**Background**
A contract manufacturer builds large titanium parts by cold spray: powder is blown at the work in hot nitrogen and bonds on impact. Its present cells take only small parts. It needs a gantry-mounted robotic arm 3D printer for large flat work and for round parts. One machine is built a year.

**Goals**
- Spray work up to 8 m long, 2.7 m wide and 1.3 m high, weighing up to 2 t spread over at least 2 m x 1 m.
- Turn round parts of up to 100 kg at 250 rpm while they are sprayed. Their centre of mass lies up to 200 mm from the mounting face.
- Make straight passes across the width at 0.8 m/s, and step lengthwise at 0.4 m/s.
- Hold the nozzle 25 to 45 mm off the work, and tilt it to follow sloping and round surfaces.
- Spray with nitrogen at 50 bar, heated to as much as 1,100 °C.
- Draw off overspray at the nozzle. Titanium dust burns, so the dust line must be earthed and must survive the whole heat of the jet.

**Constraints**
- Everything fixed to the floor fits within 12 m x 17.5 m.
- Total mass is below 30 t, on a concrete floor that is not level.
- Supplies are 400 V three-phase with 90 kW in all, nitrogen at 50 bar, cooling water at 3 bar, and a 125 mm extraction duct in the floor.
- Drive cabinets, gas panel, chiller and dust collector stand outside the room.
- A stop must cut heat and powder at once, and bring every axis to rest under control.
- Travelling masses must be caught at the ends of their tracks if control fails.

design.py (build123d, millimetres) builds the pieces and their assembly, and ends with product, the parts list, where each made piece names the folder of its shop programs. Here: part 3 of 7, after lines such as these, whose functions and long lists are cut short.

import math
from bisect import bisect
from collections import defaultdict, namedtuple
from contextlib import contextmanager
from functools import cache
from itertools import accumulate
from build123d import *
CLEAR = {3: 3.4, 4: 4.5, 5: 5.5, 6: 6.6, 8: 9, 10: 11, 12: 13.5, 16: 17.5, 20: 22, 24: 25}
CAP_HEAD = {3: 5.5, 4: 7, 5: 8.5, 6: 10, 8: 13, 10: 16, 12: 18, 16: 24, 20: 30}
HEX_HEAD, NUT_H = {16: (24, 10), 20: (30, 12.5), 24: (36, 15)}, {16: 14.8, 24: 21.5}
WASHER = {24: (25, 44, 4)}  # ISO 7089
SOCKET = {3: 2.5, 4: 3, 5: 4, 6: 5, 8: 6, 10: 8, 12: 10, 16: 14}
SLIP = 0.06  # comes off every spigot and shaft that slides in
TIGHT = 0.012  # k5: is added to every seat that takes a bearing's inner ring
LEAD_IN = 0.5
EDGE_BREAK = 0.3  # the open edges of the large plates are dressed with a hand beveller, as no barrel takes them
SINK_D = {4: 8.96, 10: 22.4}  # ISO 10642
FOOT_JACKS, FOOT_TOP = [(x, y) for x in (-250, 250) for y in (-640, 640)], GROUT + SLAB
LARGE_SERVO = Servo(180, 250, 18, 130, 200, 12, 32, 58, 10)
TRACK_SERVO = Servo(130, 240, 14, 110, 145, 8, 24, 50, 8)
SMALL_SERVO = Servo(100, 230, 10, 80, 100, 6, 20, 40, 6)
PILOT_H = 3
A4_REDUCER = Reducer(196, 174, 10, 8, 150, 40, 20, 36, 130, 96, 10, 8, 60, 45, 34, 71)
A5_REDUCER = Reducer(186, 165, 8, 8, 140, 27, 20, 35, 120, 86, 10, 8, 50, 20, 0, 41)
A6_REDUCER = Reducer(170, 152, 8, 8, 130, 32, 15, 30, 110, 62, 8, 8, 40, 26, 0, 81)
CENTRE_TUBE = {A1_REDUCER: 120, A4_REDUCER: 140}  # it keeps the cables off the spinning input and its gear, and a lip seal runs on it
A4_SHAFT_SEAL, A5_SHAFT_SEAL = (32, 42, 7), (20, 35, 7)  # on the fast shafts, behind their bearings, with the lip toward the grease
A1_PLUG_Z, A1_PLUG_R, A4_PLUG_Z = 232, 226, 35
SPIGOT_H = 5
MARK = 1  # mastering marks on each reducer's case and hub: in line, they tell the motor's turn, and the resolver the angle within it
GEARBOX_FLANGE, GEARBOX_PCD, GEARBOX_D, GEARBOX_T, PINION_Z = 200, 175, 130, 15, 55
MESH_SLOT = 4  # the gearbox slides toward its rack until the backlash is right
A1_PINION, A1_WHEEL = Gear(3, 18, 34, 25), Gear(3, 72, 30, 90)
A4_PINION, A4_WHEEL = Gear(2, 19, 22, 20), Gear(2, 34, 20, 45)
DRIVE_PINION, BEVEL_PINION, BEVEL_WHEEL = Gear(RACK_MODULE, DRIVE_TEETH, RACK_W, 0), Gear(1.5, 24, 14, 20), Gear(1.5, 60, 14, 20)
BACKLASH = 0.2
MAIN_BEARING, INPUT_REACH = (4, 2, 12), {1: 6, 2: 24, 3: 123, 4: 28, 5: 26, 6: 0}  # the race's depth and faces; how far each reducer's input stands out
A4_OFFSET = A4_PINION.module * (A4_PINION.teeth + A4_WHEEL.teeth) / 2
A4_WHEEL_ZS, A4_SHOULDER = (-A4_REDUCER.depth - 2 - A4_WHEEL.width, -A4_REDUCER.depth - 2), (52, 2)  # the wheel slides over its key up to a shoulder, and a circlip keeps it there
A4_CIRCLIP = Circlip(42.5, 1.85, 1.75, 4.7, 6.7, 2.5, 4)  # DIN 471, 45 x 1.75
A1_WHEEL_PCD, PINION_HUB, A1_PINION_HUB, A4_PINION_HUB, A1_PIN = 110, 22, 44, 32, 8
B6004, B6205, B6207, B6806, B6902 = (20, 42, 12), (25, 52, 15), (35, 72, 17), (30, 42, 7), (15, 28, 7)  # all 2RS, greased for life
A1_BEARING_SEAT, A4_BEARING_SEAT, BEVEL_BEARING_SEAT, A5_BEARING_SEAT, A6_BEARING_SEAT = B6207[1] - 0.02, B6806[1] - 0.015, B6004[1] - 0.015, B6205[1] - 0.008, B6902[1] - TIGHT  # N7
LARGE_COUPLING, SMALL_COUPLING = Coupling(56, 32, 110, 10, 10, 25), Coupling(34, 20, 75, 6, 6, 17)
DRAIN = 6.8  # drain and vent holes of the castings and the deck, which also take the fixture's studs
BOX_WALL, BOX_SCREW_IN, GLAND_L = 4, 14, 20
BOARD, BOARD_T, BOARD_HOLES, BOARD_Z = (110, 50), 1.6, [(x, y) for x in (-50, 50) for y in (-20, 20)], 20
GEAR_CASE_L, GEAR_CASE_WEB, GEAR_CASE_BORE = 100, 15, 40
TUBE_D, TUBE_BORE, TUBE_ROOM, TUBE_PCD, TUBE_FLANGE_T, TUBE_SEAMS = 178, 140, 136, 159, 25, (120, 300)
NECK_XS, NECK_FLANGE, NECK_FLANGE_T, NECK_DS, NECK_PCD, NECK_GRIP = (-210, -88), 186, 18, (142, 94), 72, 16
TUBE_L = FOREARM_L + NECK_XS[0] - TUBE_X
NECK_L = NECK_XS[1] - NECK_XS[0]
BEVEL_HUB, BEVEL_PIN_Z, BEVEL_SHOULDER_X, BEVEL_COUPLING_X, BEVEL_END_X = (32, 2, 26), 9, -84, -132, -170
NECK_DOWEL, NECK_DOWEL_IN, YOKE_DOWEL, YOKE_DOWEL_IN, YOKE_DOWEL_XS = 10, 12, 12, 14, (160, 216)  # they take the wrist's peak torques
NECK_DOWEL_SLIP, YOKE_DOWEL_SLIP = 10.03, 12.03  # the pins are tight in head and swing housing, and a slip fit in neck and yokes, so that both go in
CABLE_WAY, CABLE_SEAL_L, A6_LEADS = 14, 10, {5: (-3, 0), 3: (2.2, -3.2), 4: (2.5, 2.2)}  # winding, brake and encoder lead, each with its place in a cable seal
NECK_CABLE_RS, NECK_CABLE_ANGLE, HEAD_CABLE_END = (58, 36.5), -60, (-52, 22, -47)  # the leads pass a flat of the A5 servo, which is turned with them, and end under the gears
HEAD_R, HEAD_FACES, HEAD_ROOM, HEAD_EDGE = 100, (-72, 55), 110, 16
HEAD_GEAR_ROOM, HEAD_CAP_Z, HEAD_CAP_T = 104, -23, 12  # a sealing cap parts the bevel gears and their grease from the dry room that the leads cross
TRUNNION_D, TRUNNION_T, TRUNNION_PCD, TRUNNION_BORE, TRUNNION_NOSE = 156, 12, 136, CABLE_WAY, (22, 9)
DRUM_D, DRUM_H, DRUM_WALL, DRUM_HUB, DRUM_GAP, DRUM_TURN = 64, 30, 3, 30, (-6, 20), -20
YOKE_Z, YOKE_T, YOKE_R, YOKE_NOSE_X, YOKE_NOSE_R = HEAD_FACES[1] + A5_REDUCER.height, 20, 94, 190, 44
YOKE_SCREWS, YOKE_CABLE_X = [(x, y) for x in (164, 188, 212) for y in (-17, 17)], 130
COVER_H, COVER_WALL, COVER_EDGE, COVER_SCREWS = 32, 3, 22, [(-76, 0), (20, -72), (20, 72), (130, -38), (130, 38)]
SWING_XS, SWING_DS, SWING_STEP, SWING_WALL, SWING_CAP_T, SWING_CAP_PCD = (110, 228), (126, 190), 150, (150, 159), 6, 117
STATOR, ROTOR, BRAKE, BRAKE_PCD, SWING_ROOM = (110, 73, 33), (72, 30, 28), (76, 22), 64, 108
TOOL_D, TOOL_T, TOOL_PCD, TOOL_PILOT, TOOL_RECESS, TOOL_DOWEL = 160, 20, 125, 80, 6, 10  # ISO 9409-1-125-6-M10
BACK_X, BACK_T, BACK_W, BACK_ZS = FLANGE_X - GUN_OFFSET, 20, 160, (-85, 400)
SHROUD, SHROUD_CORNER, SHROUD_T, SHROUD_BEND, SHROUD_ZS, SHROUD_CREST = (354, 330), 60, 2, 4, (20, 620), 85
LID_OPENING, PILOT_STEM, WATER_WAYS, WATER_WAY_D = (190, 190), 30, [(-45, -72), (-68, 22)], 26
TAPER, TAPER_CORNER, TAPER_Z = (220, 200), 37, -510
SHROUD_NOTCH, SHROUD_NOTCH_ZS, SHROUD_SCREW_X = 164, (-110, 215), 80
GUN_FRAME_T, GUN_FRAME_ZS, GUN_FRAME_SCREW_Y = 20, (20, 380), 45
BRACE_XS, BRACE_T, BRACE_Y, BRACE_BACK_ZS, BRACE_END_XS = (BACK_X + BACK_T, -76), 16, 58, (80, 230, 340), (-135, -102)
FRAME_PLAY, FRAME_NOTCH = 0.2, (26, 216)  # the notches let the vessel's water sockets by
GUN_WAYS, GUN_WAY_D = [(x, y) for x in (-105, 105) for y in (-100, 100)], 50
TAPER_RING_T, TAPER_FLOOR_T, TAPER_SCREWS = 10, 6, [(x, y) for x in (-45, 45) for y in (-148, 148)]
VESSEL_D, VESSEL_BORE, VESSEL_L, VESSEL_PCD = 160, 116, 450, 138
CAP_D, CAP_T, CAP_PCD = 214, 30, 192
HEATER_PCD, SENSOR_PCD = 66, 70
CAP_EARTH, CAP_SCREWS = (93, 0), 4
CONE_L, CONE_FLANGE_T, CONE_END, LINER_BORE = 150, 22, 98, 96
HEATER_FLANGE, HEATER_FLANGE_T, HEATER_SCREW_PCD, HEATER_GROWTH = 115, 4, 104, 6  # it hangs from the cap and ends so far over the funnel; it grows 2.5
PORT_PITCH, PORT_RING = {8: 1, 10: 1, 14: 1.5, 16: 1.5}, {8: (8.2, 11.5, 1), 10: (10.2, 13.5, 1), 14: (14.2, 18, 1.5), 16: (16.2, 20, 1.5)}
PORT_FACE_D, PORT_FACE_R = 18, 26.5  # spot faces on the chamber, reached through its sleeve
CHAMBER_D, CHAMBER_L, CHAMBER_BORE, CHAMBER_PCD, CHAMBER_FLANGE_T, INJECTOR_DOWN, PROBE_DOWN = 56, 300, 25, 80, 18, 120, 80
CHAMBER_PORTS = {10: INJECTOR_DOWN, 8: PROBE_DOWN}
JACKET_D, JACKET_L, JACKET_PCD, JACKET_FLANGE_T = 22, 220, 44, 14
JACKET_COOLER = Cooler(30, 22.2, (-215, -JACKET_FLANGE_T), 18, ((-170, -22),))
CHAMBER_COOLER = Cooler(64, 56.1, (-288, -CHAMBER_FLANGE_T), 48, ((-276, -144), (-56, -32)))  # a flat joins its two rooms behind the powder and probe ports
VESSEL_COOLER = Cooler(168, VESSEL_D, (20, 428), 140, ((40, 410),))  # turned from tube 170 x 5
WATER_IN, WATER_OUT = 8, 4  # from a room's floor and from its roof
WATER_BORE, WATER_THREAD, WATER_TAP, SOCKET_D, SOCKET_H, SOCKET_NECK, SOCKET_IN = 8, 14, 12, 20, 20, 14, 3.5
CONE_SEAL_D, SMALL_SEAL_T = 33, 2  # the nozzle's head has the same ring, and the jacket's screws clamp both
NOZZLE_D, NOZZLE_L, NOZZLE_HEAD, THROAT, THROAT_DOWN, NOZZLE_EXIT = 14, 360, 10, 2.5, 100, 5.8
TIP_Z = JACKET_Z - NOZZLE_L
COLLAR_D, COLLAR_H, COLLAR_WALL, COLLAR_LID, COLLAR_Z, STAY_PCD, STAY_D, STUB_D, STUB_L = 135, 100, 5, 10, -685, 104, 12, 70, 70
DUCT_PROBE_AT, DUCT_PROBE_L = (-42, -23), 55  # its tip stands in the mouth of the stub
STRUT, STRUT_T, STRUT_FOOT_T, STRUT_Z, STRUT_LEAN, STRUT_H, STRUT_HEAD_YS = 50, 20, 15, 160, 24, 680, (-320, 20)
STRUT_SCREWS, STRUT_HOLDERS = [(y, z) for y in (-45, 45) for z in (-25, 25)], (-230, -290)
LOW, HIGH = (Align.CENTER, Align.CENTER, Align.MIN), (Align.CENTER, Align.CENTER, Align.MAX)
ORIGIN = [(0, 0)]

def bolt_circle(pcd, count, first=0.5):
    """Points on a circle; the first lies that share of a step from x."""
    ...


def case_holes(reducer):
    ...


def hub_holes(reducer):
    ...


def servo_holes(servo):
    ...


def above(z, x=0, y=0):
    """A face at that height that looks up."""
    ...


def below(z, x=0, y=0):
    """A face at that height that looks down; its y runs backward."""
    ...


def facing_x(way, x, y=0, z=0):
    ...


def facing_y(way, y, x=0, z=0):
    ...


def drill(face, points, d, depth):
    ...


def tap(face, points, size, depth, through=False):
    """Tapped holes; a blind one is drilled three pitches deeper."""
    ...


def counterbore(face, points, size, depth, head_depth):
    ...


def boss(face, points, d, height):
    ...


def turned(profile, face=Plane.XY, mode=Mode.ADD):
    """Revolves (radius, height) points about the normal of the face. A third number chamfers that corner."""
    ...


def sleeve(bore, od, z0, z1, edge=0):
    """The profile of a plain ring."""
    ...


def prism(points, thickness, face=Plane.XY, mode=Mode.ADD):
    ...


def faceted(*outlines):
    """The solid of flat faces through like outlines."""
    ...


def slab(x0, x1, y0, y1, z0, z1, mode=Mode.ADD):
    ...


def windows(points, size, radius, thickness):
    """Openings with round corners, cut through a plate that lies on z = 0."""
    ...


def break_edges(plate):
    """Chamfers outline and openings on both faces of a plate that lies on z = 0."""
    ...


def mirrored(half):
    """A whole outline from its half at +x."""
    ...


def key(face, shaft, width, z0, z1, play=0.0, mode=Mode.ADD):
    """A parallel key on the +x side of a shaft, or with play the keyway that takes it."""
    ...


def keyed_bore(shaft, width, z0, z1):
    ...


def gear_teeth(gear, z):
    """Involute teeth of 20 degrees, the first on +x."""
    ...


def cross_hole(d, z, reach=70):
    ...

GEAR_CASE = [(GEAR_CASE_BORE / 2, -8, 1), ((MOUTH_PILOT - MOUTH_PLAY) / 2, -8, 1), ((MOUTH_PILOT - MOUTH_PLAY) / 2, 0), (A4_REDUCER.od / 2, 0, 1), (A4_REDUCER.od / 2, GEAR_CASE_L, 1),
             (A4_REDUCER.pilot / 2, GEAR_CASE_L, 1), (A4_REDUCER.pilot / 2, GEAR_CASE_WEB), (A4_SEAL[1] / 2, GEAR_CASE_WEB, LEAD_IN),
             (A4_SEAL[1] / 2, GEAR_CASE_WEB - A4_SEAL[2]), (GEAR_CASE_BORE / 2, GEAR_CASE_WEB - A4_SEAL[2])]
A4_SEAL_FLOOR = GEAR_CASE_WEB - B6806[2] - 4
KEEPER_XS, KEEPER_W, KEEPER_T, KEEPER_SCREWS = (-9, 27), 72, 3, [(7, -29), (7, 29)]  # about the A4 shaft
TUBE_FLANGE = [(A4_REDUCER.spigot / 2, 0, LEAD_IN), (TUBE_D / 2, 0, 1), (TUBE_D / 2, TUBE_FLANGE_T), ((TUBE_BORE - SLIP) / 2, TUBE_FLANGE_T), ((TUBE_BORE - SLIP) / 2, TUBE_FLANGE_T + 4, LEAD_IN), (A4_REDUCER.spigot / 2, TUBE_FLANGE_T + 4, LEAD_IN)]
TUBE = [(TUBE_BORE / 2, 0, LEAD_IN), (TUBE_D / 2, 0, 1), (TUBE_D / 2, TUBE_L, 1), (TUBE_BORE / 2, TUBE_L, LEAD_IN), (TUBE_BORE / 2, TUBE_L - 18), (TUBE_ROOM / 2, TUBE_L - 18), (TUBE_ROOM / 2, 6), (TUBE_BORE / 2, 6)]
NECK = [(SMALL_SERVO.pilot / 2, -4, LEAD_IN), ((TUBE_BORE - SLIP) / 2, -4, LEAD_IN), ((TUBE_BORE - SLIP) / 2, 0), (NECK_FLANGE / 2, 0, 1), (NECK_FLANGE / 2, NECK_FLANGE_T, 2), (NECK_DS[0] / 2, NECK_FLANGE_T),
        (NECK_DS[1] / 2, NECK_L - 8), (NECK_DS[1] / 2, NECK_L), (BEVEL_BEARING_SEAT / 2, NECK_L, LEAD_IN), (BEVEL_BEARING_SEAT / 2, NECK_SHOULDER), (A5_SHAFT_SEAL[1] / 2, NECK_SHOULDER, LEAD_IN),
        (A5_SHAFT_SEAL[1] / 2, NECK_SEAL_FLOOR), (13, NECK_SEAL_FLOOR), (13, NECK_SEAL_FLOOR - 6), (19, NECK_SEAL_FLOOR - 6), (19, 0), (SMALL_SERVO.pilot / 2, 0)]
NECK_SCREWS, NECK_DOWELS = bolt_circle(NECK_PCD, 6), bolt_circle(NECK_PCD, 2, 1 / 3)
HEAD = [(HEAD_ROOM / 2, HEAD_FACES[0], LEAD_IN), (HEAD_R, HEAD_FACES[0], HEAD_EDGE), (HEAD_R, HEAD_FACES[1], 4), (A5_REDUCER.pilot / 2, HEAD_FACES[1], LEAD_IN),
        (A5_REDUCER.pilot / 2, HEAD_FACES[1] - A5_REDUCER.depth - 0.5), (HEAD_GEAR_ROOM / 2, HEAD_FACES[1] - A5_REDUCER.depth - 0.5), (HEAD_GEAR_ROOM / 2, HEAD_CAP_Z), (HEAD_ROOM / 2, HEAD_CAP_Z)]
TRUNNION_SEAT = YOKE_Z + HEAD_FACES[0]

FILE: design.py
TRUNNION_SHOULDER = TRUNNION_SEAT + B6205[2]
TRUNNION_END = TRUNNION_SHOULDER + TRUNNION_NOSE[1]
TRUNNION = [(TRUNNION_BORE / 2, -4), ((HEAD_ROOM - SLIP) / 2, -4, LEAD_IN), ((HEAD_ROOM - SLIP) / 2, 0), (TRUNNION_D / 2, 0), (TRUNNION_D / 2, TRUNNION_T, 1), (16, TRUNNION_T), (16, TRUNNION_SEAT),
            ((B6205[0] + TIGHT) / 2, TRUNNION_SEAT), ((B6205[0] + TIGHT) / 2, TRUNNION_SHOULDER, LEAD_IN), (TRUNNION_NOSE[0] / 2, TRUNNION_SHOULDER),
            (TRUNNION_NOSE[0] / 2, TRUNNION_END, LEAD_IN), (TRUNNION_BORE / 2, TRUNNION_END, 1)]
STATOR_X = SWING_WALL[1] + 2
SWING = [(SWING_ROOM / 2, SWING_XS[0], LEAD_IN), (SWING_DS[0] / 2, SWING_XS[0]), (SWING_DS[0] / 2, SWING_STEP - 12), (SWING_DS[1] / 2, SWING_STEP), (SWING_DS[1] / 2, SWING_XS[1], 2), (A6_REDUCER.pilot / 2, SWING_XS[1], LEAD_IN),
         (A6_REDUCER.pilot / 2, SWING_XS[1] - A6_REDUCER.depth - 1), (STATOR[0] / 2, SWING_XS[1] - A6_REDUCER.depth - 1, LEAD_IN), (STATOR[0] / 2, STATOR_X), (STATOR[0] / 2 - 3, STATOR_X), (STATOR[0] / 2 - 3, SWING_WALL[1]),
         (A6_BEARING_SEAT / 2, SWING_WALL[1]), (A6_BEARING_SEAT / 2, SWING_WALL[1] - B6902[2]), (12.5, SWING_WALL[1] - B6902[2]), (12.5, SWING_WALL[0]), (SWING_ROOM / 2, SWING_WALL[0])]
SWING_CAP = [(0, -SWING_CAP_T), (SWING_DS[0] / 2, -SWING_CAP_T, 1), (SWING_DS[0] / 2, 0), ((SWING_ROOM - SLIP) / 2, 0), ((SWING_ROOM - SLIP) / 2, 2, LEAD_IN), (0, 2)]
ROTOR_XS, ROTOR_END, ROTOR_FLAT, BRAKE_FLAT_X = (122, 164, 193, 214), 14, 6, 148
ROTOR_SHAFT = [(0, ROTOR_XS[0]), ((B6902[0] + TIGHT) / 2, ROTOR_XS[0], LEAD_IN), ((B6902[0] + TIGHT) / 2, SWING_WALL[1]), (9.5, SWING_WALL[1]), (9.5, ROTOR_XS[1]), ((ROTOR[1] - SLIP) / 2, ROTOR_XS[1], LEAD_IN), ((ROTOR[1] - SLIP) / 2, ROTOR_XS[2], LEAD_IN),
               ((ROTOR_END - SLIP) / 2, ROTOR_XS[2]), ((ROTOR_END - SLIP) / 2, ROTOR_XS[3], LEAD_IN), (0, ROTOR_XS[3])]
TOOL_FLANGE = [(A6_REDUCER.spigot / 2, 0, LEAD_IN), (TOOL_D / 2 - 10, 0, LEAD_IN), (TOOL_D / 2 - 10, 6), (TOOL_D / 2, 6, 1), (TOOL_D / 2, TOOL_T, 1), (TOOL_PILOT / 2, TOOL_T, LEAD_IN), (TOOL_PILOT / 2, TOOL_T - TOOL_RECESS), (A6_REDUCER.spigot / 2, TOOL_T - TOOL_RECESS)]
ENCODER_SCREWS = [(-15, 0), (15, 0)]


def make_gear_case():
    with BuildPart() as case:
        turned(GEAR_CASE)
        drill(above(GEAR_CASE_L), case_holes(A4_REDUCER), CLEAR[10], GEAR_CASE_L)
        drill(above(GEAR_CASE_WEB, -A4_OFFSET), ORIGIN, A4_BEARING_SEAT, B6806[2])
        drill(above(GEAR_CASE_WEB, -A4_OFFSET), ORIGIN, B6806[1] - 5, GEAR_CASE_WEB + 8)
        drill(above(A4_SEAL_FLOOR, -A4_OFFSET), ORIGIN, A4_SHAFT_SEAL[1], A4_SEAL_FLOOR + 8)
        tap(above(GEAR_CASE_WEB, -A4_OFFSET), KEEPER_SCREWS, 4, 10)
        for side in (-1, 1):
            tap(facing_y(side, side * A4_REDUCER.od / 2, 0, A4_PLUG_Z), ORIGIN, 10, 26, True)
    return case.part


def make_bearing_keeper():
    """A fork that slides in behind the pinion and holds the outer ring in its seat."""
    with BuildPart() as keeper:
        slab(*KEEPER_XS, -KEEPER_W / 2, KEEPER_W / 2, 0, KEEPER_T)
        drill(above(KEEPER_T), ORIGIN, B6806[1] - 4, KEEPER_T)
        drill(above(KEEPER_T), KEEPER_SCREWS, CLEAR[4], KEEPER_T)
    return keeper.part


def make_tube_flange():
    with BuildPart() as flange:
        turned(TUBE_FLANGE)
        drill(below(0), hub_holes(A4_REDUCER), CLEAR[10], TUBE_FLANGE_T + 4)
        counterbore(below(0), bolt_circle(TUBE_PCD, 10), 8, TUBE_FLANGE_T, 9)
    return flange.part


def make_wrist_tube():
    with BuildPart() as tube:
        turned(TUBE)
        for z in TUBE_SEAMS:
            turned(sleeve(TUBE_D - 4, TUBE_D, z, z + 4), mode=Mode.SUBTRACT)
        for face in (below(0), above(TUBE_L)):
            tap(face, bolt_circle(TUBE_PCD, 10), 8, 22)
    return tube.part


NECK_TURN = Rot(Z=NECK_CABLE_ANGLE)
NECK_CABLE_ENDS = [(NECK_TURN * Pos(r, 0, z)).position for r, z in zip(NECK_CABLE_RS, (-4, NECK_L))]
NECK_CABLE_WAY = (NECK_CABLE_ENDS[1] - NECK_CABLE_ENDS[0]).normalized()
NECK_PIN_Z, NECK_PIN_R = BEVEL_COUPLING_X - SMALL_COUPLING.pin_z - NECK_XS[0], 60  # the coupling is pinned through these holes, behind the seal
ANVIL_WAY = 16  # the far one lets a hollow anvil in, which backs the coupling and keeps the press's force off the bearings

def make_wrist_neck():
    with BuildPart() as neck:
        turned(NECK)
        drill(above(NECK_FLANGE_T), bolt_circle(TUBE_PCD, 10), CLEAR[8], NECK_FLANGE_T)
        counterbore(below(-4), NECK_SCREWS, 8, NECK_L + 4, NECK_L + 4 - NECK_GRIP)
        tap(NECK_TURN * Location(below(-4)), servo_holes(SMALL_SERVO), 6, 14)
        drill(above(NECK_L), NECK_DOWELS, NECK_DOWEL_SLIP, NECK_DOWEL_IN + 2)
        drill(Plane(NECK_CABLE_ENDS[0] - NECK_CABLE_WAY * 5, z_dir=-NECK_CABLE_WAY), ORIGIN, CABLE_WAY, NECK_L + 20)
        drill(facing_x(1, NECK_FLANGE / 2, 0, NECK_PIN_Z), ORIGIN, DRAIN, NECK_FLANGE)
        drill(facing_x(1, NECK_FLANGE / 2, 0, NECK_PIN_Z), ORIGIN, ANVIL_WAY, NECK_FLANGE / 2)
    return neck.part


HEAD_FLAT = facing_x(-1, NECK_XS[1])
HEAD_CABLE_MOUTH = Vector(NECK_XS[1], NECK_CABLE_ENDS[1].X, NECK_CABLE_ENDS[1].Y)
HEAD_CABLE = Plane(HEAD_CABLE_MOUTH, z_dir=Vector(HEAD_CABLE_END) - HEAD_CABLE_MOUTH)


def make_wrist_head():
    with BuildPart() as head:
        turned(HEAD)
        slab(-HEAD_R, NECK_XS[1], -HEAD_R, HEAD_R, *HEAD_FACES, Mode.SUBTRACT)
        drill(HEAD_FLAT, ORIGIN, B6004[1], 4)
        drill(HEAD_FLAT, ORIGIN, B6004[1] - 2.5, 45)
        drill(HEAD_CABLE.offset(50), ORIGIN, CABLE_WAY, 55)
        tap(HEAD_FLAT, [(x, y) for x, y in NECK_SCREWS if y > -30], 8, 18)
        tap(HEAD_FLAT, [(x, y) for x, y in NECK_SCREWS if y < -30], 8, 40, True)
        drill(HEAD_FLAT, [(x, -y) for x, y in NECK_DOWELS], NECK_DOWEL, NECK_DOWEL_IN + 2)
        tap(above(HEAD_FACES[1]), case_holes(A5_REDUCER), 8, 18)
        tap(below(HEAD_FACES[0]), bolt_circle(TRUNNION_PCD, 6), 6, 14)
        for side in (-1, 1):
            tap(facing_y(side, side * HEAD_R), ORIGIN, 10, HEAD_R - HEAD_GEAR_ROOM / 2 + 3, True)
    return head.part


def make_trunnion():
    with BuildPart() as trunnion:
        turned(TRUNNION)
        counterbore(above(TRUNNION_T), bolt_circle(TRUNNION_PCD, 6), 6, TRUNNION_T, 6.5)
    return trunnion.part


def make_cable_drum():
    """A cup on the trunnion's nose; the leads curl out through the gap in its wall, and are tied there."""
    r, bore, floor = DRUM_D / 2, TRUNNION_NOSE[0] / 2 + 0.1, TRUNNION_NOSE[1]
    with BuildPart() as drum:
        turned([(bore, 0, LEAD_IN), (DRUM_HUB / 2, 0), (DRUM_HUB / 2, floor - DRUM_WALL), (r, floor - DRUM_WALL), (r, DRUM_H, 1), (r - DRUM_WALL, DRUM_H, 1), (r - DRUM_WALL, floor), (bore, floor)])
        slab(*DRUM_GAP, -DRUM_D, 0, floor, DRUM_H, Mode.SUBTRACT)
    return drum.part


def yoke_outline(inset=0):
    r0, r1 = YOKE_R - inset, YOKE_NOSE_R - inset
    sine = (r0 - r1) / YOKE_NOSE_X
    touch = lambda x, r, side: (x + r * sine, side * r * math.sqrt(1 - sine * sine))
    with BuildSketch(mode=Mode.PRIVATE) as outline:
        with BuildLine():
            ThreePointArc(touch(0, r0, 1), (-r0, 0), touch(0, r0, -1))
            Line(touch(0, r0, -1), touch(YOKE_NOSE_X, r1, -1))
            ThreePointArc(touch(YOKE_NOSE_X, r1, -1), (YOKE_NOSE_X + r1, 0), touch(YOKE_NOSE_X, r1, 1))
            Line(touch(YOKE_NOSE_X, r1, 1), touch(0, r0, 1))
        make_face()
    return outline.sketch


def yoke_blank():
    with BuildPart() as plate:
        extrude(yoke_outline(), YOKE_T)
        break_edges(plate)
    return plate.part


def yoke_plate():
    with BuildPart() as plate:
        add(yoke_blank())
        drill(above(YOKE_T), YOKE_SCREWS, CLEAR[10], YOKE_T)
        drill(above(YOKE_T), [(x, 0) for x in YOKE_DOWEL_XS], YOKE_DOWEL_SLIP, YOKE_T)
        tap(above(YOKE_T), COVER_SCREWS, 5, 13)
    return plate.part


def make_drive_yoke():
    with BuildPart() as yoke:
        add(yoke_plate())
        drill(above(YOKE_T), ORIGIN, A5_REDUCER.spigot, YOKE_T)
        drill(above(YOKE_T), hub_holes(A5_REDUCER), CLEAR[10], YOKE_T)
    return yoke.part


def make_bearing_yoke():
    with BuildPart() as yoke:
        add(yoke_plate())
        drill(below(0), ORIGIN, A5_BEARING_SEAT, B6205[2])
        drill(below(0), ORIGIN, B6205[1] - 6, YOKE_T)
        drill(below(0), [(YOKE_CABLE_X, 0)], CABLE_WAY, YOKE_T)
    return yoke.part


def make_yoke_cover():
    with BuildPart() as room:
        extrude(yoke_outline(COVER_WALL), COVER_H - COVER_WALL)
        fillet(room.edges().group_by(Axis.Z)[-1], COVER_EDGE - COVER_WALL)
        drill(above(COVER_H), COVER_SCREWS, 16, COVER_H)
    with BuildPart() as cover:
        extrude(yoke_outline(), COVER_H)
        fillet(cover.edges().group_by(Axis.Z)[-1], COVER_EDGE)
        add(room.part, mode=Mode.SUBTRACT)
        counterbore(above(COVER_H), COVER_SCREWS, 5, COVER_H, COVER_H - 6)
    return cover.part


def make_swing_housing():
    with BuildPart() as housing:
        turned(SWING)
        for side in (-1, 1):
            slab(-60, 60, *sorted((side * YOKE_Z, side * 100)), *SWING_XS, Mode.SUBTRACT)
            for z, x in YOKE_SCREWS:
                tap(facing_y(side, side * YOKE_Z, x, z), ORIGIN, 10, 18)
            for z in YOKE_DOWEL_XS:
                drill(facing_y(side, side * YOKE_Z, 0, z), ORIGIN, YOKE_DOWEL, YOKE_DOWEL_IN + 2)
        tap(above(SWING_XS[1]), case_holes(A6_REDUCER), 8, 18)
        tap(below(SWING_XS[0]), bolt_circle(SWING_CAP_PCD, 4), 4, 12)
        tap(below(SWING_WALL[0]), bolt_circle(BRAKE_PCD, 4), 4, SWING_WALL[1] - SWING_WALL[0], True)
        drill(below(SWING_WALL[0]), [(0, 45)], 9, SWING_WALL[1] - SWING_WALL[0])
        drill(facing_y(-1, -SWING_DS[0] / 2, 0, YOKE_CABLE_X), ORIGIN, CABLE_WAY, 15)
    return housing.part


def make_swing_cap():
    with BuildPart() as cap:
        turned(SWING_CAP)
        drill(below(-SWING_CAP_T), bolt_circle(SWING_CAP_PCD, 4), CLEAR[4], SWING_CAP_T)
        tap(above(2), ENCODER_SCREWS, 3, SWING_CAP_T + 2, True)
    return cap.part


def make_rotor_shaft():
    with BuildPart() as shaft:
        turned(ROTOR_SHAFT)
        slab(ROTOR_FLAT, ROTOR_END, -ROTOR_END, ROTOR_END, ROTOR_XS[2] + 2, ROTOR_XS[3], Mode.SUBTRACT)
        slab(ROTOR_FLAT, ROTOR_END, -ROTOR_END, ROTOR_END, ROTOR_XS[0], BRAKE_FLAT_X, Mode.SUBTRACT)
    return shaft.part


def make_tool_flange():
    with BuildPart() as flange:
        turned(TOOL_FLANGE)
        counterbore(above(TOOL_T - TOOL_RECESS), hub_holes(A6_REDUCER), 8, TOOL_T - TOOL_RECESS, 8)
        tap(above(TOOL_T), bolt_circle(TOOL_PCD, 6), 10, TOOL_T, True)
        drill(above(TOOL_T), [(TOOL_PCD / 2, 0)], TOOL_DOWEL, TOOL_T)
    return flange.part


# ================================================================ gun
PILOT = [(0, -5), ((TOOL_PILOT - SLIP) / 2, -5, LEAD_IN), ((TOOL_PILOT - SLIP) / 2, 0), (PILOT_STEM / 2 + 0.015, 0), (PILOT_STEM / 2 + 0.015, BACK_T - 2, LEAD_IN), (0, BACK_T - 2)]
SEAL_D, SEAL_T, SPIGOT_L, CONE_THROAT = VESSEL_BORE + 8, 3, 8, 100
HEATER_PORTS, (GUARD_PORT, SENSOR_PORT, BURST_PORT) = bolt_circle(HEATER_PCD, 3), bolt_circle(SENSOR_PCD, 3, 0)
CAP_PORTS, HEAD_SEAT = {16: ORIGIN + HEATER_PORTS, 10: [SENSOR_PORT, BURST_PORT], 8: [GUARD_PORT]}, NOZZLE_HEAD + SMALL_SEAL_T - CHAMBER_L
VESSEL = [(SEAL_D / 2, 0), ((VESSEL_D - 0.3) / 2, 0, 1), ((VESSEL_D - 0.3) / 2, VESSEL_L, 1), (SEAL_D / 2, VESSEL_L), (SEAL_D / 2, VESSEL_L - SEAL_T), (VESSEL_BORE / 2, VESSEL_L - SEAL_T), (VESSEL_BORE / 2, SEAL_T), (SEAL_D / 2, SEAL_T)]
CAP = [(0, -SPIGOT_L), ((VESSEL_BORE - 0.2) / 2, -SPIGOT_L, 1), ((VESSEL_BORE - 0.2) / 2, 0), (CAP_D / 2, 0, 1), (CAP_D / 2, CAP_T, 2), (0, CAP_T)]
CONE = [(CHAMBER_BORE / 2, -CONE_L), (CONE_END / 2, -CONE_L, 1), (59, -CONE_FLANGE_T), (VESSEL_D / 2, -CONE_FLANGE_T, 1), (VESSEL_D / 2, 0, 1), ((VESSEL_BORE - 0.2) / 2, 0), ((VESSEL_BORE - 0.2) / 2, SPIGOT_L, 1),
        (53, SPIGOT_L), (CHAMBER_BORE / 2, -CONE_THROAT)]
CHAMBER = [(CHAMBER_BORE / 2, HEAD_SEAT), (CONE_SEAL_D / 2, HEAD_SEAT), (CONE_SEAL_D / 2, -CHAMBER_L, LEAD_IN), (CHAMBER_D / 2, -CHAMBER_L, LEAD_IN), (CHAMBER_D / 2, -CHAMBER_FLANGE_T),
           (CONE_END / 2, -CHAMBER_FLANGE_T, 1), (CONE_END / 2, 0, 1), (CONE_SEAL_D / 2, 0), (CONE_SEAL_D / 2, -SMALL_SEAL_T), (CHAMBER_BORE / 2, -SMALL_SEAL_T)]
JACKET = [(NOZZLE_D / 2 + 0.1, -JACKET_L), (JACKET_D / 2, -JACKET_L, LEAD_IN), (JACKET_D / 2, -JACKET_FLANGE_T), (CHAMBER_D / 2, -JACKET_FLANGE_T, LEAD_IN), (CHAMBER_D / 2, 0, LEAD_IN), (NOZZLE_D / 2 + 0.1, 0)]
COLLAR_HOLE = JACKET_COOLER.od + 2
COLLAR = [(COLLAR_HOLE / 2, 0), (COLLAR_D / 2, 0, 2), (COLLAR_D / 2, -COLLAR_H, LEAD_IN), (COLLAR_D / 2 - COLLAR_WALL, -COLLAR_H, LEAD_IN), (COLLAR_D / 2 - COLLAR_WALL, -COLLAR_LID), (COLLAR_HOLE / 2, -COLLAR_LID)]
WATER_SIDES = {JACKET_COOLER: (180, 180), CHAMBER_COOLER: (0, 180), VESSEL_COOLER: (90, 270)}  # of inlet and outlet, from x
WATER_PORTS = {cooler: [Plane(Rot(Z=side) * Location(facing_x(1, cooler.od / 2, 0, z))) for side, z in zip(sides, (cooler.rooms[0][0] + WATER_IN, cooler.rooms[-1][1] - WATER_OUT))]
               for cooler, sides in WATER_SIDES.items()}
WATER_SOCKET = [(WATER_BORE / 2, -SOCKET_IN), ((SOCKET_NECK - 0.1) / 2, -SOCKET_IN), ((SOCKET_NECK - 0.1) / 2, 1), (SOCKET_D / 2, 4), (SOCKET_D / 2, SOCKET_H, LEAD_IN), (WATER_BORE / 2, SOCKET_H)]
STAY_POINTS, STUB_Z = bolt_circle(STAY_PCD, 3, 0), -(COLLAR_H + COLLAR_LID) / 2
SHROUD_SCREWS = [(s * SHROUD_SCREW_X, z + GUN_FRAME_T / 2) for s in (-1, 1) for z in GUN_FRAME_ZS]
BACK_FRAME_SCREWS = [(z + GUN_FRAME_T / 2, s * GUN_FRAME_SCREW_Y) for s in (-1, 1) for z in GUN_FRAME_ZS]
BRACE_ZS = (GUN_FRAME_ZS[0] + GUN_FRAME_T, GUN_FRAME_ZS[1])
BACK_BRACE_SCREWS, FRAME_BRACE_SCREWS = ([(at, s * BRACE_Y) for s in (-1, 1) for at in row] for row in (BRACE_BACK_ZS, BRACE_END_XS))
FRAME_BORE, HEATER_SCREWS, JACKET_SCREWS = VESSEL_COOLER.od + FRAME_PLAY, bolt_circle(HEATER_SCREW_PCD, 6), bolt_circle(JACKET_PCD, 4)
STRUT_TOP = (-STRUT_H * math.tan(math.radians(STRUT_LEAN)), STRUT_H)


def make_back_plate():
    """x runs up the gun, z from the tool flange toward the vessel."""
    with BuildPart() as plate:
        slab(*BACK_ZS, -BACK_W / 2, BACK_W / 2, 0, BACK_T)
        break_edges(plate)
        drill(above(BACK_T), bolt_circle(TOOL_PCD, 6), CLEAR[10], BACK_T)
        drill(above(BACK_T), [(TOOL_PCD / 2, 0)], TOOL_DOWEL, BACK_T)
        drill(above(BACK_T), ORIGIN, PILOT_STEM, BACK_T)
        counterbore(below(0), BACK_FRAME_SCREWS + BACK_BRACE_SCREWS, 8, BACK_T, 9)
        tap(below(0), [(STRUT_Z + z, y) for y, z in STRUT_SCREWS], 8, BACK_T, True)
    return plate.part


def make_gun_brace():
    """y runs up the gun."""
    with BuildPart() as brace:
        slab(*BRACE_XS, *BRACE_ZS, 0, BRACE_T)
        tap(facing_x(-1, BRACE_XS[0], 0, BRACE_T / 2), [(z, 0) for z in BRACE_BACK_ZS], 8, 22)
        for side, z in zip((-1, 1), BRACE_ZS):
            tap(facing_y(side, z, 0, BRACE_T / 2), [(x, 0) for x in BRACE_END_XS], 8, 22)
    return brace.part


def make_pilot():
    with BuildPart() as pilot:
        turned(PILOT)
    return pilot.part


def octagon(z, inset=0.0):
    """The covers' outline at that height, or that of a face so far inside them."""
    share = min((z - TAPER_Z) / (SHROUD_ZS[0] - TAPER_Z), 1)
    return tapered_octagon(share, inset) if share < 1 else corners(SHROUD[0] / 2 - inset, SHROUD[1] / 2 - inset, (sum(SHROUD) / 2 - SHROUD_CORNER) / math.sqrt(2) - inset)


def tapered_octagon(share, inset):
    reaches = [(size[0] / 2, size[1] / 2, (sum(size) / 2 - corner) / math.sqrt(2)) for size, corner in ((TAPER, TAPER_CORNER), (SHROUD, SHROUD_CORNER))]
    return corners(*(low + (high - low) * share - inset * math.hypot(1, (high - low) / (SHROUD_ZS[0] - TAPER_Z)) for low, high in zip(*reaches)))


def corners(x, y, diagonal):
    cut = diagonal * math.sqrt(2)
    return mirrored([(cut - y, -y), (x, x - cut), (x, cut - x), (cut - y, y)])


def folded_shell(outline_at, z0, z1):
    """Eight flat faces of sheet, bent at two thicknesses of radius."""
    def block(inset, radius):
        solid = faceted(*([(x, y, z) for x, y in outline_at(z, inset)] for z in (z0 - 20, z1 + 20)))
        return solid.fillet(radius, [e for e in solid.edges() if e.bounding_box().size.Z > 1])

    with BuildPart() as shell:
        add(block(0, SHROUD_T + SHROUD_BEND))
        add(block(SHROUD_T, SHROUD_BEND), mode=Mode.SUBTRACT)
        slab(-200, 200, -200, 200, z0, z1, Mode.INTERSECT)
    return shell.part


def cover_half(shell, side):
    with BuildPart() as half:
        add(shell)
        slab(-200, 200, *sorted((0, side * 200)), TIP_Z, -TIP_Z, Mode.INTERSECT)
        slab(-200, -140, -SHROUD_NOTCH / 2, SHROUD_NOTCH / 2, *SHROUD_NOTCH_ZS, Mode.SUBTRACT)
    return half.part


def shroud(side, broken=True):
    (z0, z1), flat, y = SHROUD_ZS, SHROUD[0] / 2 - SHROUD_CORNER - 8, SHROUD[1] / 2
    with BuildPart() as half:
        add(cover_half(folded_shell(lambda z, inset: octagon(z1, inset), z0 + 1, z1), side))
        prism([(-flat, z1), (flat, z1), (flat - 25, z1 + SHROUD_CREST), (55 - flat, z1 + SHROUD_CREST)], SHROUD_T, Plane.XZ.offset(y - SHROUD_T if side < 0 else -y))
        if broken:
            bend_lines = half.faces().filter_by(GeomType.CYLINDER).edges().filter_by(Axis.Z)
            chamfer([e for e in half.edges() if e not in bend_lines and abs(e.length - SHROUD_T) > 0.01], EDGE_BREAK)
        for x, z in SHROUD_SCREWS:
            drill(facing_y(side, side * y, x, z), ORIGIN, CLEAR[5], SHROUD_T)
    return half.part


def taper(side):
    return cover_half(folded_shell(lambda z, inset: tapered_octagon((z - TAPER_Z) / (SHROUD_ZS[0] - TAPER_Z), inset), TAPER_Z, SHROUD_ZS[0]), side)


def make_near_shroud():
    return shroud(-1)


def make_far_shroud():
    return shroud(1)


def make_near_taper():
    return taper(-1)


def make_far_taper():
    return taper(1)


def inside_plate(z, thickness):
    """A plate that fills the covers at that height."""
    with BuildSketch(mode=Mode.PRIVATE) as outline:
        Polygon(*octagon(z, SHROUD_T + 0.1), align=None)
        fillet(outline.vertices(), SHROUD_BEND + 2)
    extrude(outline.sketch, thickness, dir=(0, 0, 1))


def make_shroud_lid():
    with BuildPart() as lid:
        inside_plate(SHROUD_ZS[1], SHROUD_T)
        windows(ORIGIN, LID_OPENING, 30, SHROUD_T)
    return lid.part


def make_taper_ring():
    with BuildPart() as ring:
        inside_plate(SHROUD_ZS[0] - TAPER_RING_T, TAPER_RING_T)
        slab(-200, 0, -SHROUD_NOTCH / 2, SHROUD_NOTCH / 2, 0, TAPER_RING_T, Mode.SUBTRACT)
        windows(ORIGIN, (270, 260), 30, TAPER_RING_T)
        tap(above(TAPER_RING_T), TAPER_SCREWS, 6, TAPER_RING_T, True)
    return ring.part


def make_taper_floor():
    with BuildPart() as floor:
        inside_plate(TAPER_Z, TAPER_FLOOR_T)
        drill(above(TAPER_FLOOR_T), ORIGIN, 80, TAPER_FLOOR_T)
        drill(above(TAPER_FLOOR_T), STAY_POINTS, CLEAR[6], TAPER_FLOOR_T)
        drill(above(TAPER_FLOOR_T), WATER_WAYS, WATER_WAY_D, TAPER_FLOOR_T)
    return floor.part


def gun_frame_blank(bore):
    with BuildPart() as blank:
        inside_plate(SHROUD_ZS[1], GUN_FRAME_T)
        slab(-200, BACK_X + BACK_T, -200, 200, 0, GUN_FRAME_T, Mode.SUBTRACT)
        drill(above(GUN_FRAME_T), ORIGIN, bore, GUN_FRAME_T)
        windows(ORIGIN, FRAME_NOTCH, 4, GUN_FRAME_T)
        drill(above(GUN_FRAME_T), GUN_WAYS, GUN_WAY_D, GUN_FRAME_T)
    return blank.part


def make_gun_frame():
    top = above(GUN_FRAME_T)
    with BuildPart() as frame:
        add(gun_frame_blank(FRAME_BORE))
        drill(top, TAPER_SCREWS, CLEAR[6], GUN_FRAME_T)
        drill(top, FRAME_BRACE_SCREWS, CLEAR[8], GUN_FRAME_T)
        tap(top, bolt_circle(CAP_PCD, CAP_SCREWS), 8, GUN_FRAME_T, True)
        tap(facing_x(-1, BACK_X + BACK_T, 0, GUN_FRAME_T / 2), [(-GUN_FRAME_SCREW_Y, 0), (GUN_FRAME_SCREW_Y, 0)], 8, 22)
        for side in (-1, 1):
            tap(facing_y(side, side * (SHROUD[1] / 2 - SHROUD_T - 0.1), 0, GUN_FRAME_T / 2), [(-SHROUD_SCREW_X, 0), (SHROUD_SCREW_X, 0)], 5, 13)
    return frame.part


def waist(cooler):
    for z0, z1 in cooler.rooms:
        turned(sleeve(cooler.waist, cooler.od, z0, z1), mode=Mode.SUBTRACT)


def cooler_profile(cooler, lead_in=0):
    inner, outer, *top = sleeve(cooler.bore, cooler.od, *cooler.ends)
    return [inner, (*outer, lead_in) if lead_in else outer, *top]


def cooler_sleeve(cooler, lead_in=0):
    with BuildPart() as tube:
        turned(cooler_profile(cooler, lead_in))
        for port in WATER_PORTS[cooler]:
            drill(port, ORIGIN, SOCKET_NECK, 8)
    return tube.part


def make_water_socket():
    with BuildPart() as socket:
        turned(WATER_SOCKET)
        drill(above(SOCKET_H), ORIGIN, WATER_THREAD, WATER_TAP)
        drill(above(SOCKET_H), ORIGIN, WATER_THREAD - PORT_PITCH[WATER_THREAD], WATER_TAP + 3)
    return socket.part


def make_vessel_sleeve():
    return cooler_sleeve(VESSEL_COOLER, 1)


def make_chamber_sleeve():
    with BuildPart() as tube:
        add(cooler_sleeve(CHAMBER_COOLER))
        for down in CHAMBER_PORTS.values():
            drill(facing_x(1, CHAMBER_COOLER.od / 2, 0, -down), ORIGIN, PORT_FACE_D + 2, 8)
    return tube.part


def make_jacket_sleeve():
    return cooler_sleeve(JACKET_COOLER)


def make_vessel():
    with BuildPart() as vessel:
        turned(VESSEL)
        waist(VESSEL_COOLER)
        for face in (below(0), above(VESSEL_L)):
            tap(face, bolt_circle(VESSEL_PCD, 12), 10, 22)
    return vessel.part


def make_vessel_cap():
    with BuildPart() as cap:
        turned(CAP)
        drill(above(CAP_T), bolt_circle(VESSEL_PCD, 12), CLEAR[10], CAP_T)
        drill(above(CAP_T), bolt_circle(CAP_PCD, CAP_SCREWS), CLEAR[8], CAP_T)
        tap(below(-SPIGOT_L), HEATER_SCREWS, 4, 10)
        tap(above(CAP_T), [CAP_EARTH], 8, 14)
        for size, points in CAP_PORTS.items():
            tap(above(CAP_T), points, size, CAP_T + SPIGOT_L, True)
    return cap.part


def make_vessel_cone():
    with BuildPart() as cone:
        turned(CONE)
        drill(above(0), bolt_circle(VESSEL_PCD, 12), CLEAR[10], CONE_FLANGE_T)
        tap(below(-CONE_L), bolt_circle(CHAMBER_PCD, 6), 8, 16)
    return cone.part


def make_mixing_chamber():
    with BuildPart() as chamber:
        turned(CHAMBER)
        waist(CHAMBER_COOLER)
        slab(-CHAMBER_D, -CHAMBER_COOLER.waist / 2, -CHAMBER_D, CHAMBER_D, CHAMBER_COOLER.rooms[0][1], CHAMBER_COOLER.rooms[1][0], Mode.SUBTRACT)
        drill(above(0), bolt_circle(CHAMBER_PCD, 6), CLEAR[8], CHAMBER_FLANGE_T)
        tap(below(-CHAMBER_L), JACKET_SCREWS, 6, 14)
        for size, down in CHAMBER_PORTS.items():
            drill(facing_x(1, CHAMBER_D / 2, 0, -down), ORIGIN, PORT_FACE_D, CHAMBER_D / 2 - PORT_FACE_R)
            tap(facing_x(1, PORT_FACE_R, 0, -down), ORIGIN, size, PORT_FACE_R, True)
    return chamber.part


def make_water_jacket():
    with BuildPart() as jacket:
        turned(JACKET)
        waist(JACKET_COOLER)
        drill(above(0), JACKET_SCREWS, CLEAR[6], JACKET_FLANGE_T)
    return jacket.part


def make_collar():
    with BuildPart() as collar:
        turned(COLLAR)
        drill(above(0), STAY_POINTS, CLEAR[6], COLLAR_LID)
        tap(above(0), [DUCT_PROBE_AT], 8, COLLAR_LID, True)
        drill(facing_x(-1, -COLLAR_D / 2, 0, STUB_Z), ORIGIN, STUB_D + 0.2, 25)
    return collar.part


def make_collar_stub():
    with BuildPart() as stub:
        turned(sleeve(STUB_D - 6, STUB_D, 0, STUB_L))
    return stub.part


def make_stay():
    with BuildPart() as stay:
        Cylinder(STAY_D / 2, TAPER_Z - COLLAR_Z, align=LOW)
        for face in (below(0), above(TAPER_Z - COLLAR_Z)):
            tap(face, ORIGIN, 6, 14)
    return stay.part


def make_strut_foot():
    with BuildPart() as foot:
        Box(120, 90, STRUT_FOOT_T, align=LOW)
        drill(above(STRUT_FOOT_T), STRUT_SCREWS, CLEAR[8], STRUT_FOOT_T)
    return foot.part


def make_strut():
    x, z = STRUT_TOP
    with BuildPart() as strut:
        prism([(0, -40), (0, 40), (-10, 40), (x + STRUT / 2, z), (x - STRUT / 2, z), (-44, -8), (-16, -40)], STRUT_T)
        break_edges(strut)
    return strut.part


def make_strut_head():
    with BuildPart() as head:
        slab(-STRUT / 2 - 5, STRUT / 2 + 5, *STRUT_HEAD_YS, 0, STRUT_T)
        break_edges(head)
        tap(above(STRUT_T), [(0, y) for y in STRUT_HOLDERS], 12, STRUT_T, True)
    return head.part


def make_brake_board():
    with BuildPart() as board:
        Box(*BOARD, BOARD_T, align=LOW)
        drill(above(BOARD_T), BOARD_HOLES, 3.2, BOARD_T)
    return board.part


# ================================================================ standard parts
def hexagon(flats, z0, z1, mode=Mode.ADD):
    with BuildSketch(above(z0), mode=Mode.PRIVATE) as outline:
        RegularPolygon(flats / 2, 6, major_radius=False)
    extrude(outline.sketch, z1 - z0, mode=mode)


def cap_screw(size, length):
    with BuildPart() as screw:
        turned([(0, -length), (size / 2, -length, 0.6), (size / 2, 0), (CAP_HEAD[size] / 2, 0), (CAP_HEAD[size] / 2, size, size / 10), (0, size)])
        hexagon(SOCKET[size], size / 2, size, Mode.SUBTRACT)
    return screw.part


def hex_bolt(size, length):
    with BuildPart() as bolt:
        turned([(0, -length), (size / 2, -length, 0.6), (size / 2, 0), (0, 0)])
        hexagon(HEX_HEAD[size][0], 0, HEX_HEAD[size][1])
    return bolt.part


def sunk_screw(size, length):
    with BuildPart() as screw:
        turned([(0, -length), (size / 2, -length, size / 10), (size / 2, (size - SINK_D[size]) / 2), (SINK_D[size] / 2, 0), (0, 0)])
        hexagon(SOCKET[round(0.8 * size)], -0.44 * size, 0, Mode.SUBTRACT)
    return screw.part


def button_screw(size, length):
    with BuildPart() as screw:
        turned([(0, -length), (size / 2, -length, 0.6), (size / 2, 0), (0.95 * size, 0), (0.95 * size, 0.55 * size, 0.4 * size), (0, 0.55 * size)])
        hexagon(SOCKET[size - 1], 1, size, Mode.SUBTRACT)
    return screw.part


def set_screw(size, length):
    with BuildPart() as screw:
        turned([(0, -length), (size / 2, -length, 1.5), (size / 2, 0), (0, 0)])
        hexagon(size / 2, -4, 0, Mode.SUBTRACT)
    return screw.part


def nut(size):
    with BuildPart() as body:
        hexagon(HEX_HEAD[size][0], 0, NUT_H[size])
        drill(above(NUT_H[size]), ORIGIN, size, NUT_H[size])
    return body.part


def ring(bore, od, length, edge=0):
    with BuildPart() as body:
        turned(sleeve(bore, od, 0, length, edge))
    return body.part


def dowel(d, length):
    with BuildPart() as pin:
        turned([(0, 0), (d / 2, 0, d / 10), (d / 2, length, d / 10), (0, length)])
    return pin.part


def circlip(size):
    """Its rim is drawn of one width all round."""
    r, y = (size.groove + size.lug) / 2, (size.gap + size.lug - 1) / 2
    eyes = [(-math.sqrt(r * r - y * y) + 0.2, side * y) for side in (-1, 1)]
    with BuildPart() as clip:
        boss(above(0), ORIGIN, size.groove + 2 * size.rim, size.thick)
        boss(above(0), eyes, size.lug, size.thick)
        drill(above(size.thick), ORIGIN, size.groove, size.thick)
        drill(above(size.thick), eyes, size.eye, size.thick)
        slab(-size.groove, 0, -size.gap / 2, size.gap / 2, 0, size.thick, Mode.SUBTRACT)
    return clip.part


def magnet(d, length):
    with BuildPart() as disc:
        turned([(0, 0), (d / 2, 0, 0.2), (d / 2, length, 0.2), (0, length)])
    return disc.part


def anchor():
    """Stud, washer and nut."""
    with BuildPart() as stud:
        turned([(0, -FOOT_TOP), (12, -FOOT_TOP), (12, 0), (22, 0), (22, 4), (12, 4), (12, 40, 2), (0, 40)])
        hexagon(HEX_HEAD[24][0], 4, 4 + NUT_H[24])
    return stud.part


def race(bearing):
    return round(bearing[0] + 0.32 * (bearing[1] - bearing[0]), 1)


def ball_row(bearing, play):
    """The rim of the inner ring with its raceway; the balls are drawn as one rib on the outer ring."""
    r, width = race(bearing) / 2 + play, bearing[2]
    floor, low, high = r - width / 12, width / 3 + play, 2 * width / 3 - play
    return [(r, 0), (r, low), (floor, low), (floor, high), (r, high), (r, width)]


def inner_ring(bearing):
    with BuildPart() as inner:
        turned([(bearing[0] / 2, 0), *ball_row(bearing, 0), (bearing[0] / 2, bearing[2])])
    return inner.part


def outer_ring(bearing):
    with BuildPart() as outer:
        turned([(bearing[1] / 2, 0), *ball_row(bearing, 0.05), (bearing[1] / 2, bearing[2])])
    return outer.part


def washer(size):
    return ring(*WASHER[size])


def lip_seal(shaft, bore, width):
    """Its lip is drawn into the shaft, and its rim into the seat."""
    lip, rim = shaft / 2 - 0.2, bore / 2 + 0.1
    with BuildPart() as seal:
        turned([(lip + 1, 0), (rim, 0), (rim, width), (rim - 2, width), (rim - 2, 2), (lip + 2, 2), (lip + 2, width - 1), (lip, width - 2)])
    return seal.part

def sealing_cap(bore, width):
    """Its rim is drawn into the seat."""
    rim = bore / 2 + 0.1
    with BuildPart() as cap:
        turned([(0, 0), (rim, 0), (rim, width), (rim - 4, width), (rim - 4, 2), (0, 2)])
    return cap.part


def cable_seal():
    """It is drawn into its hole, which squeezes it onto the leads."""
    with BuildPart() as bush:
        Cylinder((CABLE_WAY + 1.2) / 2, CABLE_SEAL_L, align=LOW)
        for d, spot in A6_LEADS.items():
            drill(above(CABLE_SEAL_L), [spot], d, CABLE_SEAL_L)
    return bush.part


# ================================================================ servos, reducers and gearboxes: z = 0 is the mounting face and the output points to +z
def servo_r(servo):
    return (servo.pcd - CAP_HEAD[servo.screw]) / 2 - 2


def servo_ends(servo):
    """Where winding, brake and resolver end."""
    return [-round(share * servo.length) for share in (0.62, 0.84, 1)]


def servo_plugs(servo):
    """The mouths of the power and the signal plug."""
    return [(0, side * round(0.72 * servo_r(servo)), servo_ends(servo)[1] - GLAND_L) for side in (1, -1)]


def servo_stator(servo):
    back = servo_ends(servo)[0]
    with BuildPart() as stator:
        with BuildSketch(above(-servo.flange)):
            RectangleRounded(servo.square, servo.square, 8)
        extrude(amount=servo.flange)
        with BuildSketch(above(back)):
            RegularPolygon(servo_r(servo), 8, major_radius=False, rotation=22.5)
        extrude(amount=-back - servo.flange)
        boss(above(0), ORIGIN, servo.pilot - SLIP, PILOT_H)
        drill(above(0), servo_holes(servo), CLEAR[servo.screw], servo.flange)
        drill(above(PILOT_H), ORIGIN, servo.shaft + SLIP, servo.length)
        drill(below(back), ORIGIN, servo_r(servo) + 2, -back - servo.flange)
    return stator.part


def servo_rotor(servo):
    (back, brake, _), shaft, core = servo_ends(servo), servo.shaft / 2 - 0.01, servo_r(servo) / 2
    with BuildPart() as rotor:
        turned([(0, brake - 15), (shaft, brake - 15), (shaft, back + SLIP), (core, back + SLIP), (core, -servo.flange - SLIP), (shaft, -servo.flange - SLIP), (shaft, servo.shaft_l, 1), (0, servo.shaft_l)])
        key(Plane.XY, servo.shaft, servo.key, 10, servo.shaft_l - 3)
    return rotor.part


def servo_brake(servo):
    back, end, _ = servo_ends(servo)
    with BuildPart() as brake:
        turned(sleeve(servo.shaft + SLIP, 2 * servo_r(servo) - 4, end, back, 1))
        boss(below(end), [plug[:2] for plug in servo_plugs(servo)], round(0.36 * servo_r(servo)), GLAND_L)
    return brake.part


def servo_resolver(servo):
    _, front, end = servo_ends(servo)
    with BuildPart() as resolver:
        turned([(0, end), (servo_r(servo) / 2, end, 5), (servo_r(servo) / 2, front), (0, front)])
        drill(above(front), ORIGIN, servo.shaft + 1, 17)
    return resolver.part


def with_race(r, play):
    """The rib by which a main bearing holds, from its lower to its upper face."""
    deep, low, high = MAIN_BEARING
    return [(r, low + play), (r + deep, low + play), (r + deep, high - play), (r, high - play)]


def reducer_case(unit):
    pilot = (unit.pilot - SLIP) / 2
    with BuildPart() as case:
        turned([(unit.hub / 2, -unit.depth), (pilot, -unit.depth, 1), (pilot, 0), (unit.od / 2, 0), (unit.od / 2, unit.flange, 1), (unit.hub / 2, unit.flange), *with_race(unit.hub / 2, 0)[::-1]])
        drill(above(unit.flange), case_holes(unit), CLEAR[unit.screw], unit.flange)
        slab(unit.hub / 2 - MARK, unit.od / 2 + MARK, -MARK / 2, MARK / 2, unit.flange - MARK, unit.flange, Mode.SUBTRACT)
    return case.part


def reducer_hub(unit):
    rim, spigot, top = (unit.hub - SLIP) / 2, (unit.spigot - SLIP) / 2, unit.height + SPIGOT_H
    with BuildPart() as hub:
        turned([(unit.input / 2, 1 - unit.depth), (rim, 1 - unit.depth), *with_race(rim, SLIP), (rim, unit.height, 1), (spigot, unit.height), (spigot, top, LEAD_IN), (unit.bore / 2, top),
                (unit.bore / 2, MAIN_BEARING[2]), *with_race(unit.input / 2, 0)[2::-1]])
        if unit in CENTRE_TUBE:
            turned(sleeve(unit.bore - 4, unit.bore + 2, MAIN_BEARING[2], top))
            turned(sleeve(unit.bore - 4, unit.bore - 1, -CENTRE_TUBE[unit], top))
        tap(above(unit.height), hub_holes(unit), unit.hub_screw, 2 * unit.hub_screw)
        slab(rim - MARK, rim + MARK, -MARK / 2, MARK / 2, unit.flange, unit.height, Mode.SUBTRACT)
    return hub.part


def reducer_input(unit, axis):
    """The input shaft, with the end that its axis needs."""
    end, rim = -unit.depth - INPUT_REACH[axis], (unit.input - SLIP) / 2
    with BuildPart() as shaft:
        turned([(0, end), (rim, end, LEAD_IN), *with_race(rim, SLIP)[:3], (0, MAIN_BEARING[2] - SLIP)])
        if axis == 1:
            boss(below(end), ORIGIN, A1_WHEEL.bore - SLIP, 10)
            tap(below(end), bolt_circle(A1_WHEEL_PCD, 6), 8, 18)
        elif axis in (2, 3):
            keyed_bore(LARGE_SERVO.shaft, LARGE_SERVO.key, end, end + LARGE_SERVO.shaft_l)
        elif axis == 4:
            boss(above(A4_WHEEL_ZS[0]), ORIGIN, A4_WHEEL.bore - 0.03, A4_WHEEL.width)
            boss(above(A4_WHEEL_ZS[1]), ORIGIN, *A4_SHOULDER)
            key(Plane.XY, A4_WHEEL.bore, 6, *A4_WHEEL_ZS)
            turned(sleeve(A4_CIRCLIP.groove, A4_WHEEL.bore, A4_WHEEL_ZS[0] - A4_CIRCLIP.groove_w, A4_WHEEL_ZS[0]), mode=Mode.SUBTRACT)
        elif axis == 5:
            cross_hole(SMALL_COUPLING.pin, end + BEVEL_PIN_Z - BEVEL_HUB[1])
        else:
            drill(below(end), ORIGIN, ROTOR_END, 20)
            slab(ROTOR_FLAT + SLIP, ROTOR_END / 2 + 1, -5, 5, end, end + 20)
        if unit.bore:
            drill(above(unit.height), ORIGIN, unit.bore, 2 * unit.height - end)
    return shaft.part


GEARBOX_SHAFT, GEARBOX_RACES = 50, ((-20, 0), (-45, -25))


def gearbox_case(length):
    half = TRACK_SERVO.square / 2
    with BuildPart() as case:
        turned([(0, -length), (GEARBOX_D / 2 - 2, -length), (GEARBOX_D / 2 - 2, -GEARBOX_T), (GEARBOX_FLANGE / 2, -GEARBOX_T, 1), (GEARBOX_FLANGE / 2, 0), (GEARBOX_D / 2, 0), (GEARBOX_D / 2, 20, 1), (0, 20)])
        slab(-half, half, -half, half, -length, 24 - length)
        with BuildSketch(), Locations(*bolt_circle(GEARBOX_PCD, 4, 0)):
            SlotCenterToCenter(MESH_SLOT, CLEAR[10], rotation=90)
        extrude(amount=-GEARBOX_T, mode=Mode.SUBTRACT)
        drill(below(-length), ORIGIN, TRACK_SERVO.pilot, PILOT_H + 1)
        tap(below(-length), servo_holes(TRACK_SERVO), 8, 20)
        drill(above(20), ORIGIN, GEARBOX_SHAFT, length + 20)
        for z0, z1 in GEARBOX_RACES:
            drill(above(z1), ORIGIN, 2 * GEARBOX_SHAFT, z1 - z0)
    return case.part


def gearbox_output():
    (z0, z1), shaft = GEARBOX_RACES[0], (GEARBOX_SHAFT - SLIP) / 2
    with BuildPart() as output:
        gear_teeth(DRIVE_PINION, PINION_Z)
        turned([(0, z0 + SLIP), (2 * shaft, z0 + SLIP), (2 * shaft, z1 - SLIP), (shaft, z1 - SLIP), (shaft, PINION_Z), (0, PINION_Z)])
    return output.part


def gearbox_input(length):
    (z0, z1), shaft, end, top = GEARBOX_RACES[1], (GEARBOX_SHAFT - SLIP) / 2, PILOT_H + 2 - length, GEARBOX_RACES[0][0] - 0.5
    with BuildPart() as sun:
        turned([(0, end), (shaft, end), (shaft, z0 + SLIP), (2 * shaft, z0 + SLIP), (2 * shaft, z1 - SLIP), (shaft, z1 - SLIP), (shaft, top), (0, top)])
        keyed_bore(TRACK_SERVO.shaft, TRACK_SERVO.key, end, end + TRACK_SERVO.shaft_l)
    return sun.part


def bevel_rim(gear, mate):
    """Adds the root cone, whose tip is the origin, and gives its straight teeth, the first on +x."""
    cone, pitch_r, pressure = math.atan2(gear.teeth, mate.teeth), gear.module * gear.teeth / 2, math.radians(20)
    back_r, high = pitch_r / math.cos(cone), pitch_r / math.tan(cone)
    involute = lambda a: math.tan(a) - a
    half = lambda up: ((math.pi * gear.module / 2 - BACKLASH) / (2 * back_r) + involute(pressure) - involute(math.acos(min(back_r * math.cos(pressure) / (back_r + up), 1)))) / math.cos(cone)
    on_back = lambda up: (pitch_r + up * math.cos(cone), high - up * math.sin(cone))
    ups, toe = [gear.module * share for share in (-1.4, -0.5, 0, 0.5, 1)], 1 - gear.width / math.hypot(pitch_r, high)
    heel = [Vector(on_back(up)[0], side * on_back(up)[0] * math.tan(half(up)), on_back(up)[1]) for side in (-1, 1) for up in ups[::-side]]
    tooth = faceted(heel, [point * toe for point in heel])
    (r0, z0), (r1, z1) = on_back(-2 * gear.module), on_back(-1.25 * gear.module)
    turned([(0, z0), (r0, z0), (r1, z1), (r1 * toe, z1 * toe), (r0 * toe, z0 * toe), (0, z0 * toe)])
    return [Rot(Z=360 * k / gear.teeth) * tooth for k in range(gear.teeth)]


def bevel_pinion():
    shaft, root = (BEVEL_PINION.bore - 0.03) / 2, BEVEL_WHEEL.module * BEVEL_WHEEL.teeth / 2
    seat, seat_end = (B6004[0] + TIGHT) / 2, 2 * B6004[2] - BEVEL_SHOULDER_X
    with BuildPart() as pinion:
        teeth = bevel_rim(BEVEL_PINION, BEVEL_WHEEL)
        turned([(0, root), (13, root), (13, -BEVEL_SHOULDER_X), (seat, -BEVEL_SHOULDER_X), (seat, seat_end), (shaft, seat_end + 1), (shaft, -BEVEL_END_X, LEAD_IN), (0, -BEVEL_END_X)])
        cross_hole(SMALL_COUPLING.pin, SMALL_COUPLING.pin_z - BEVEL_COUPLING_X)
        add(teeth, clean=False)
    return pinion.part


def bevel_wheel():
    d, z0, z1 = BEVEL_HUB
    with BuildPart() as wheel:
        teeth = bevel_rim(BEVEL_WHEEL, BEVEL_PINION)
        turned([(0, z0), (d / 2, z0, LEAD_IN), (d / 2, 20), (42, 20), (42, z1, 2), (0, z1)])
        drill(above(z1), ORIGIN, BEVEL_WHEEL.bore, z1)
        cross_hole(SMALL_COUPLING.pin, BEVEL_PIN_Z, d)
        add(teeth, clean=False)
    return wheel.part


BRAKE_DISC, ENCODER = (50, 6, 14), (38, 16, 6)
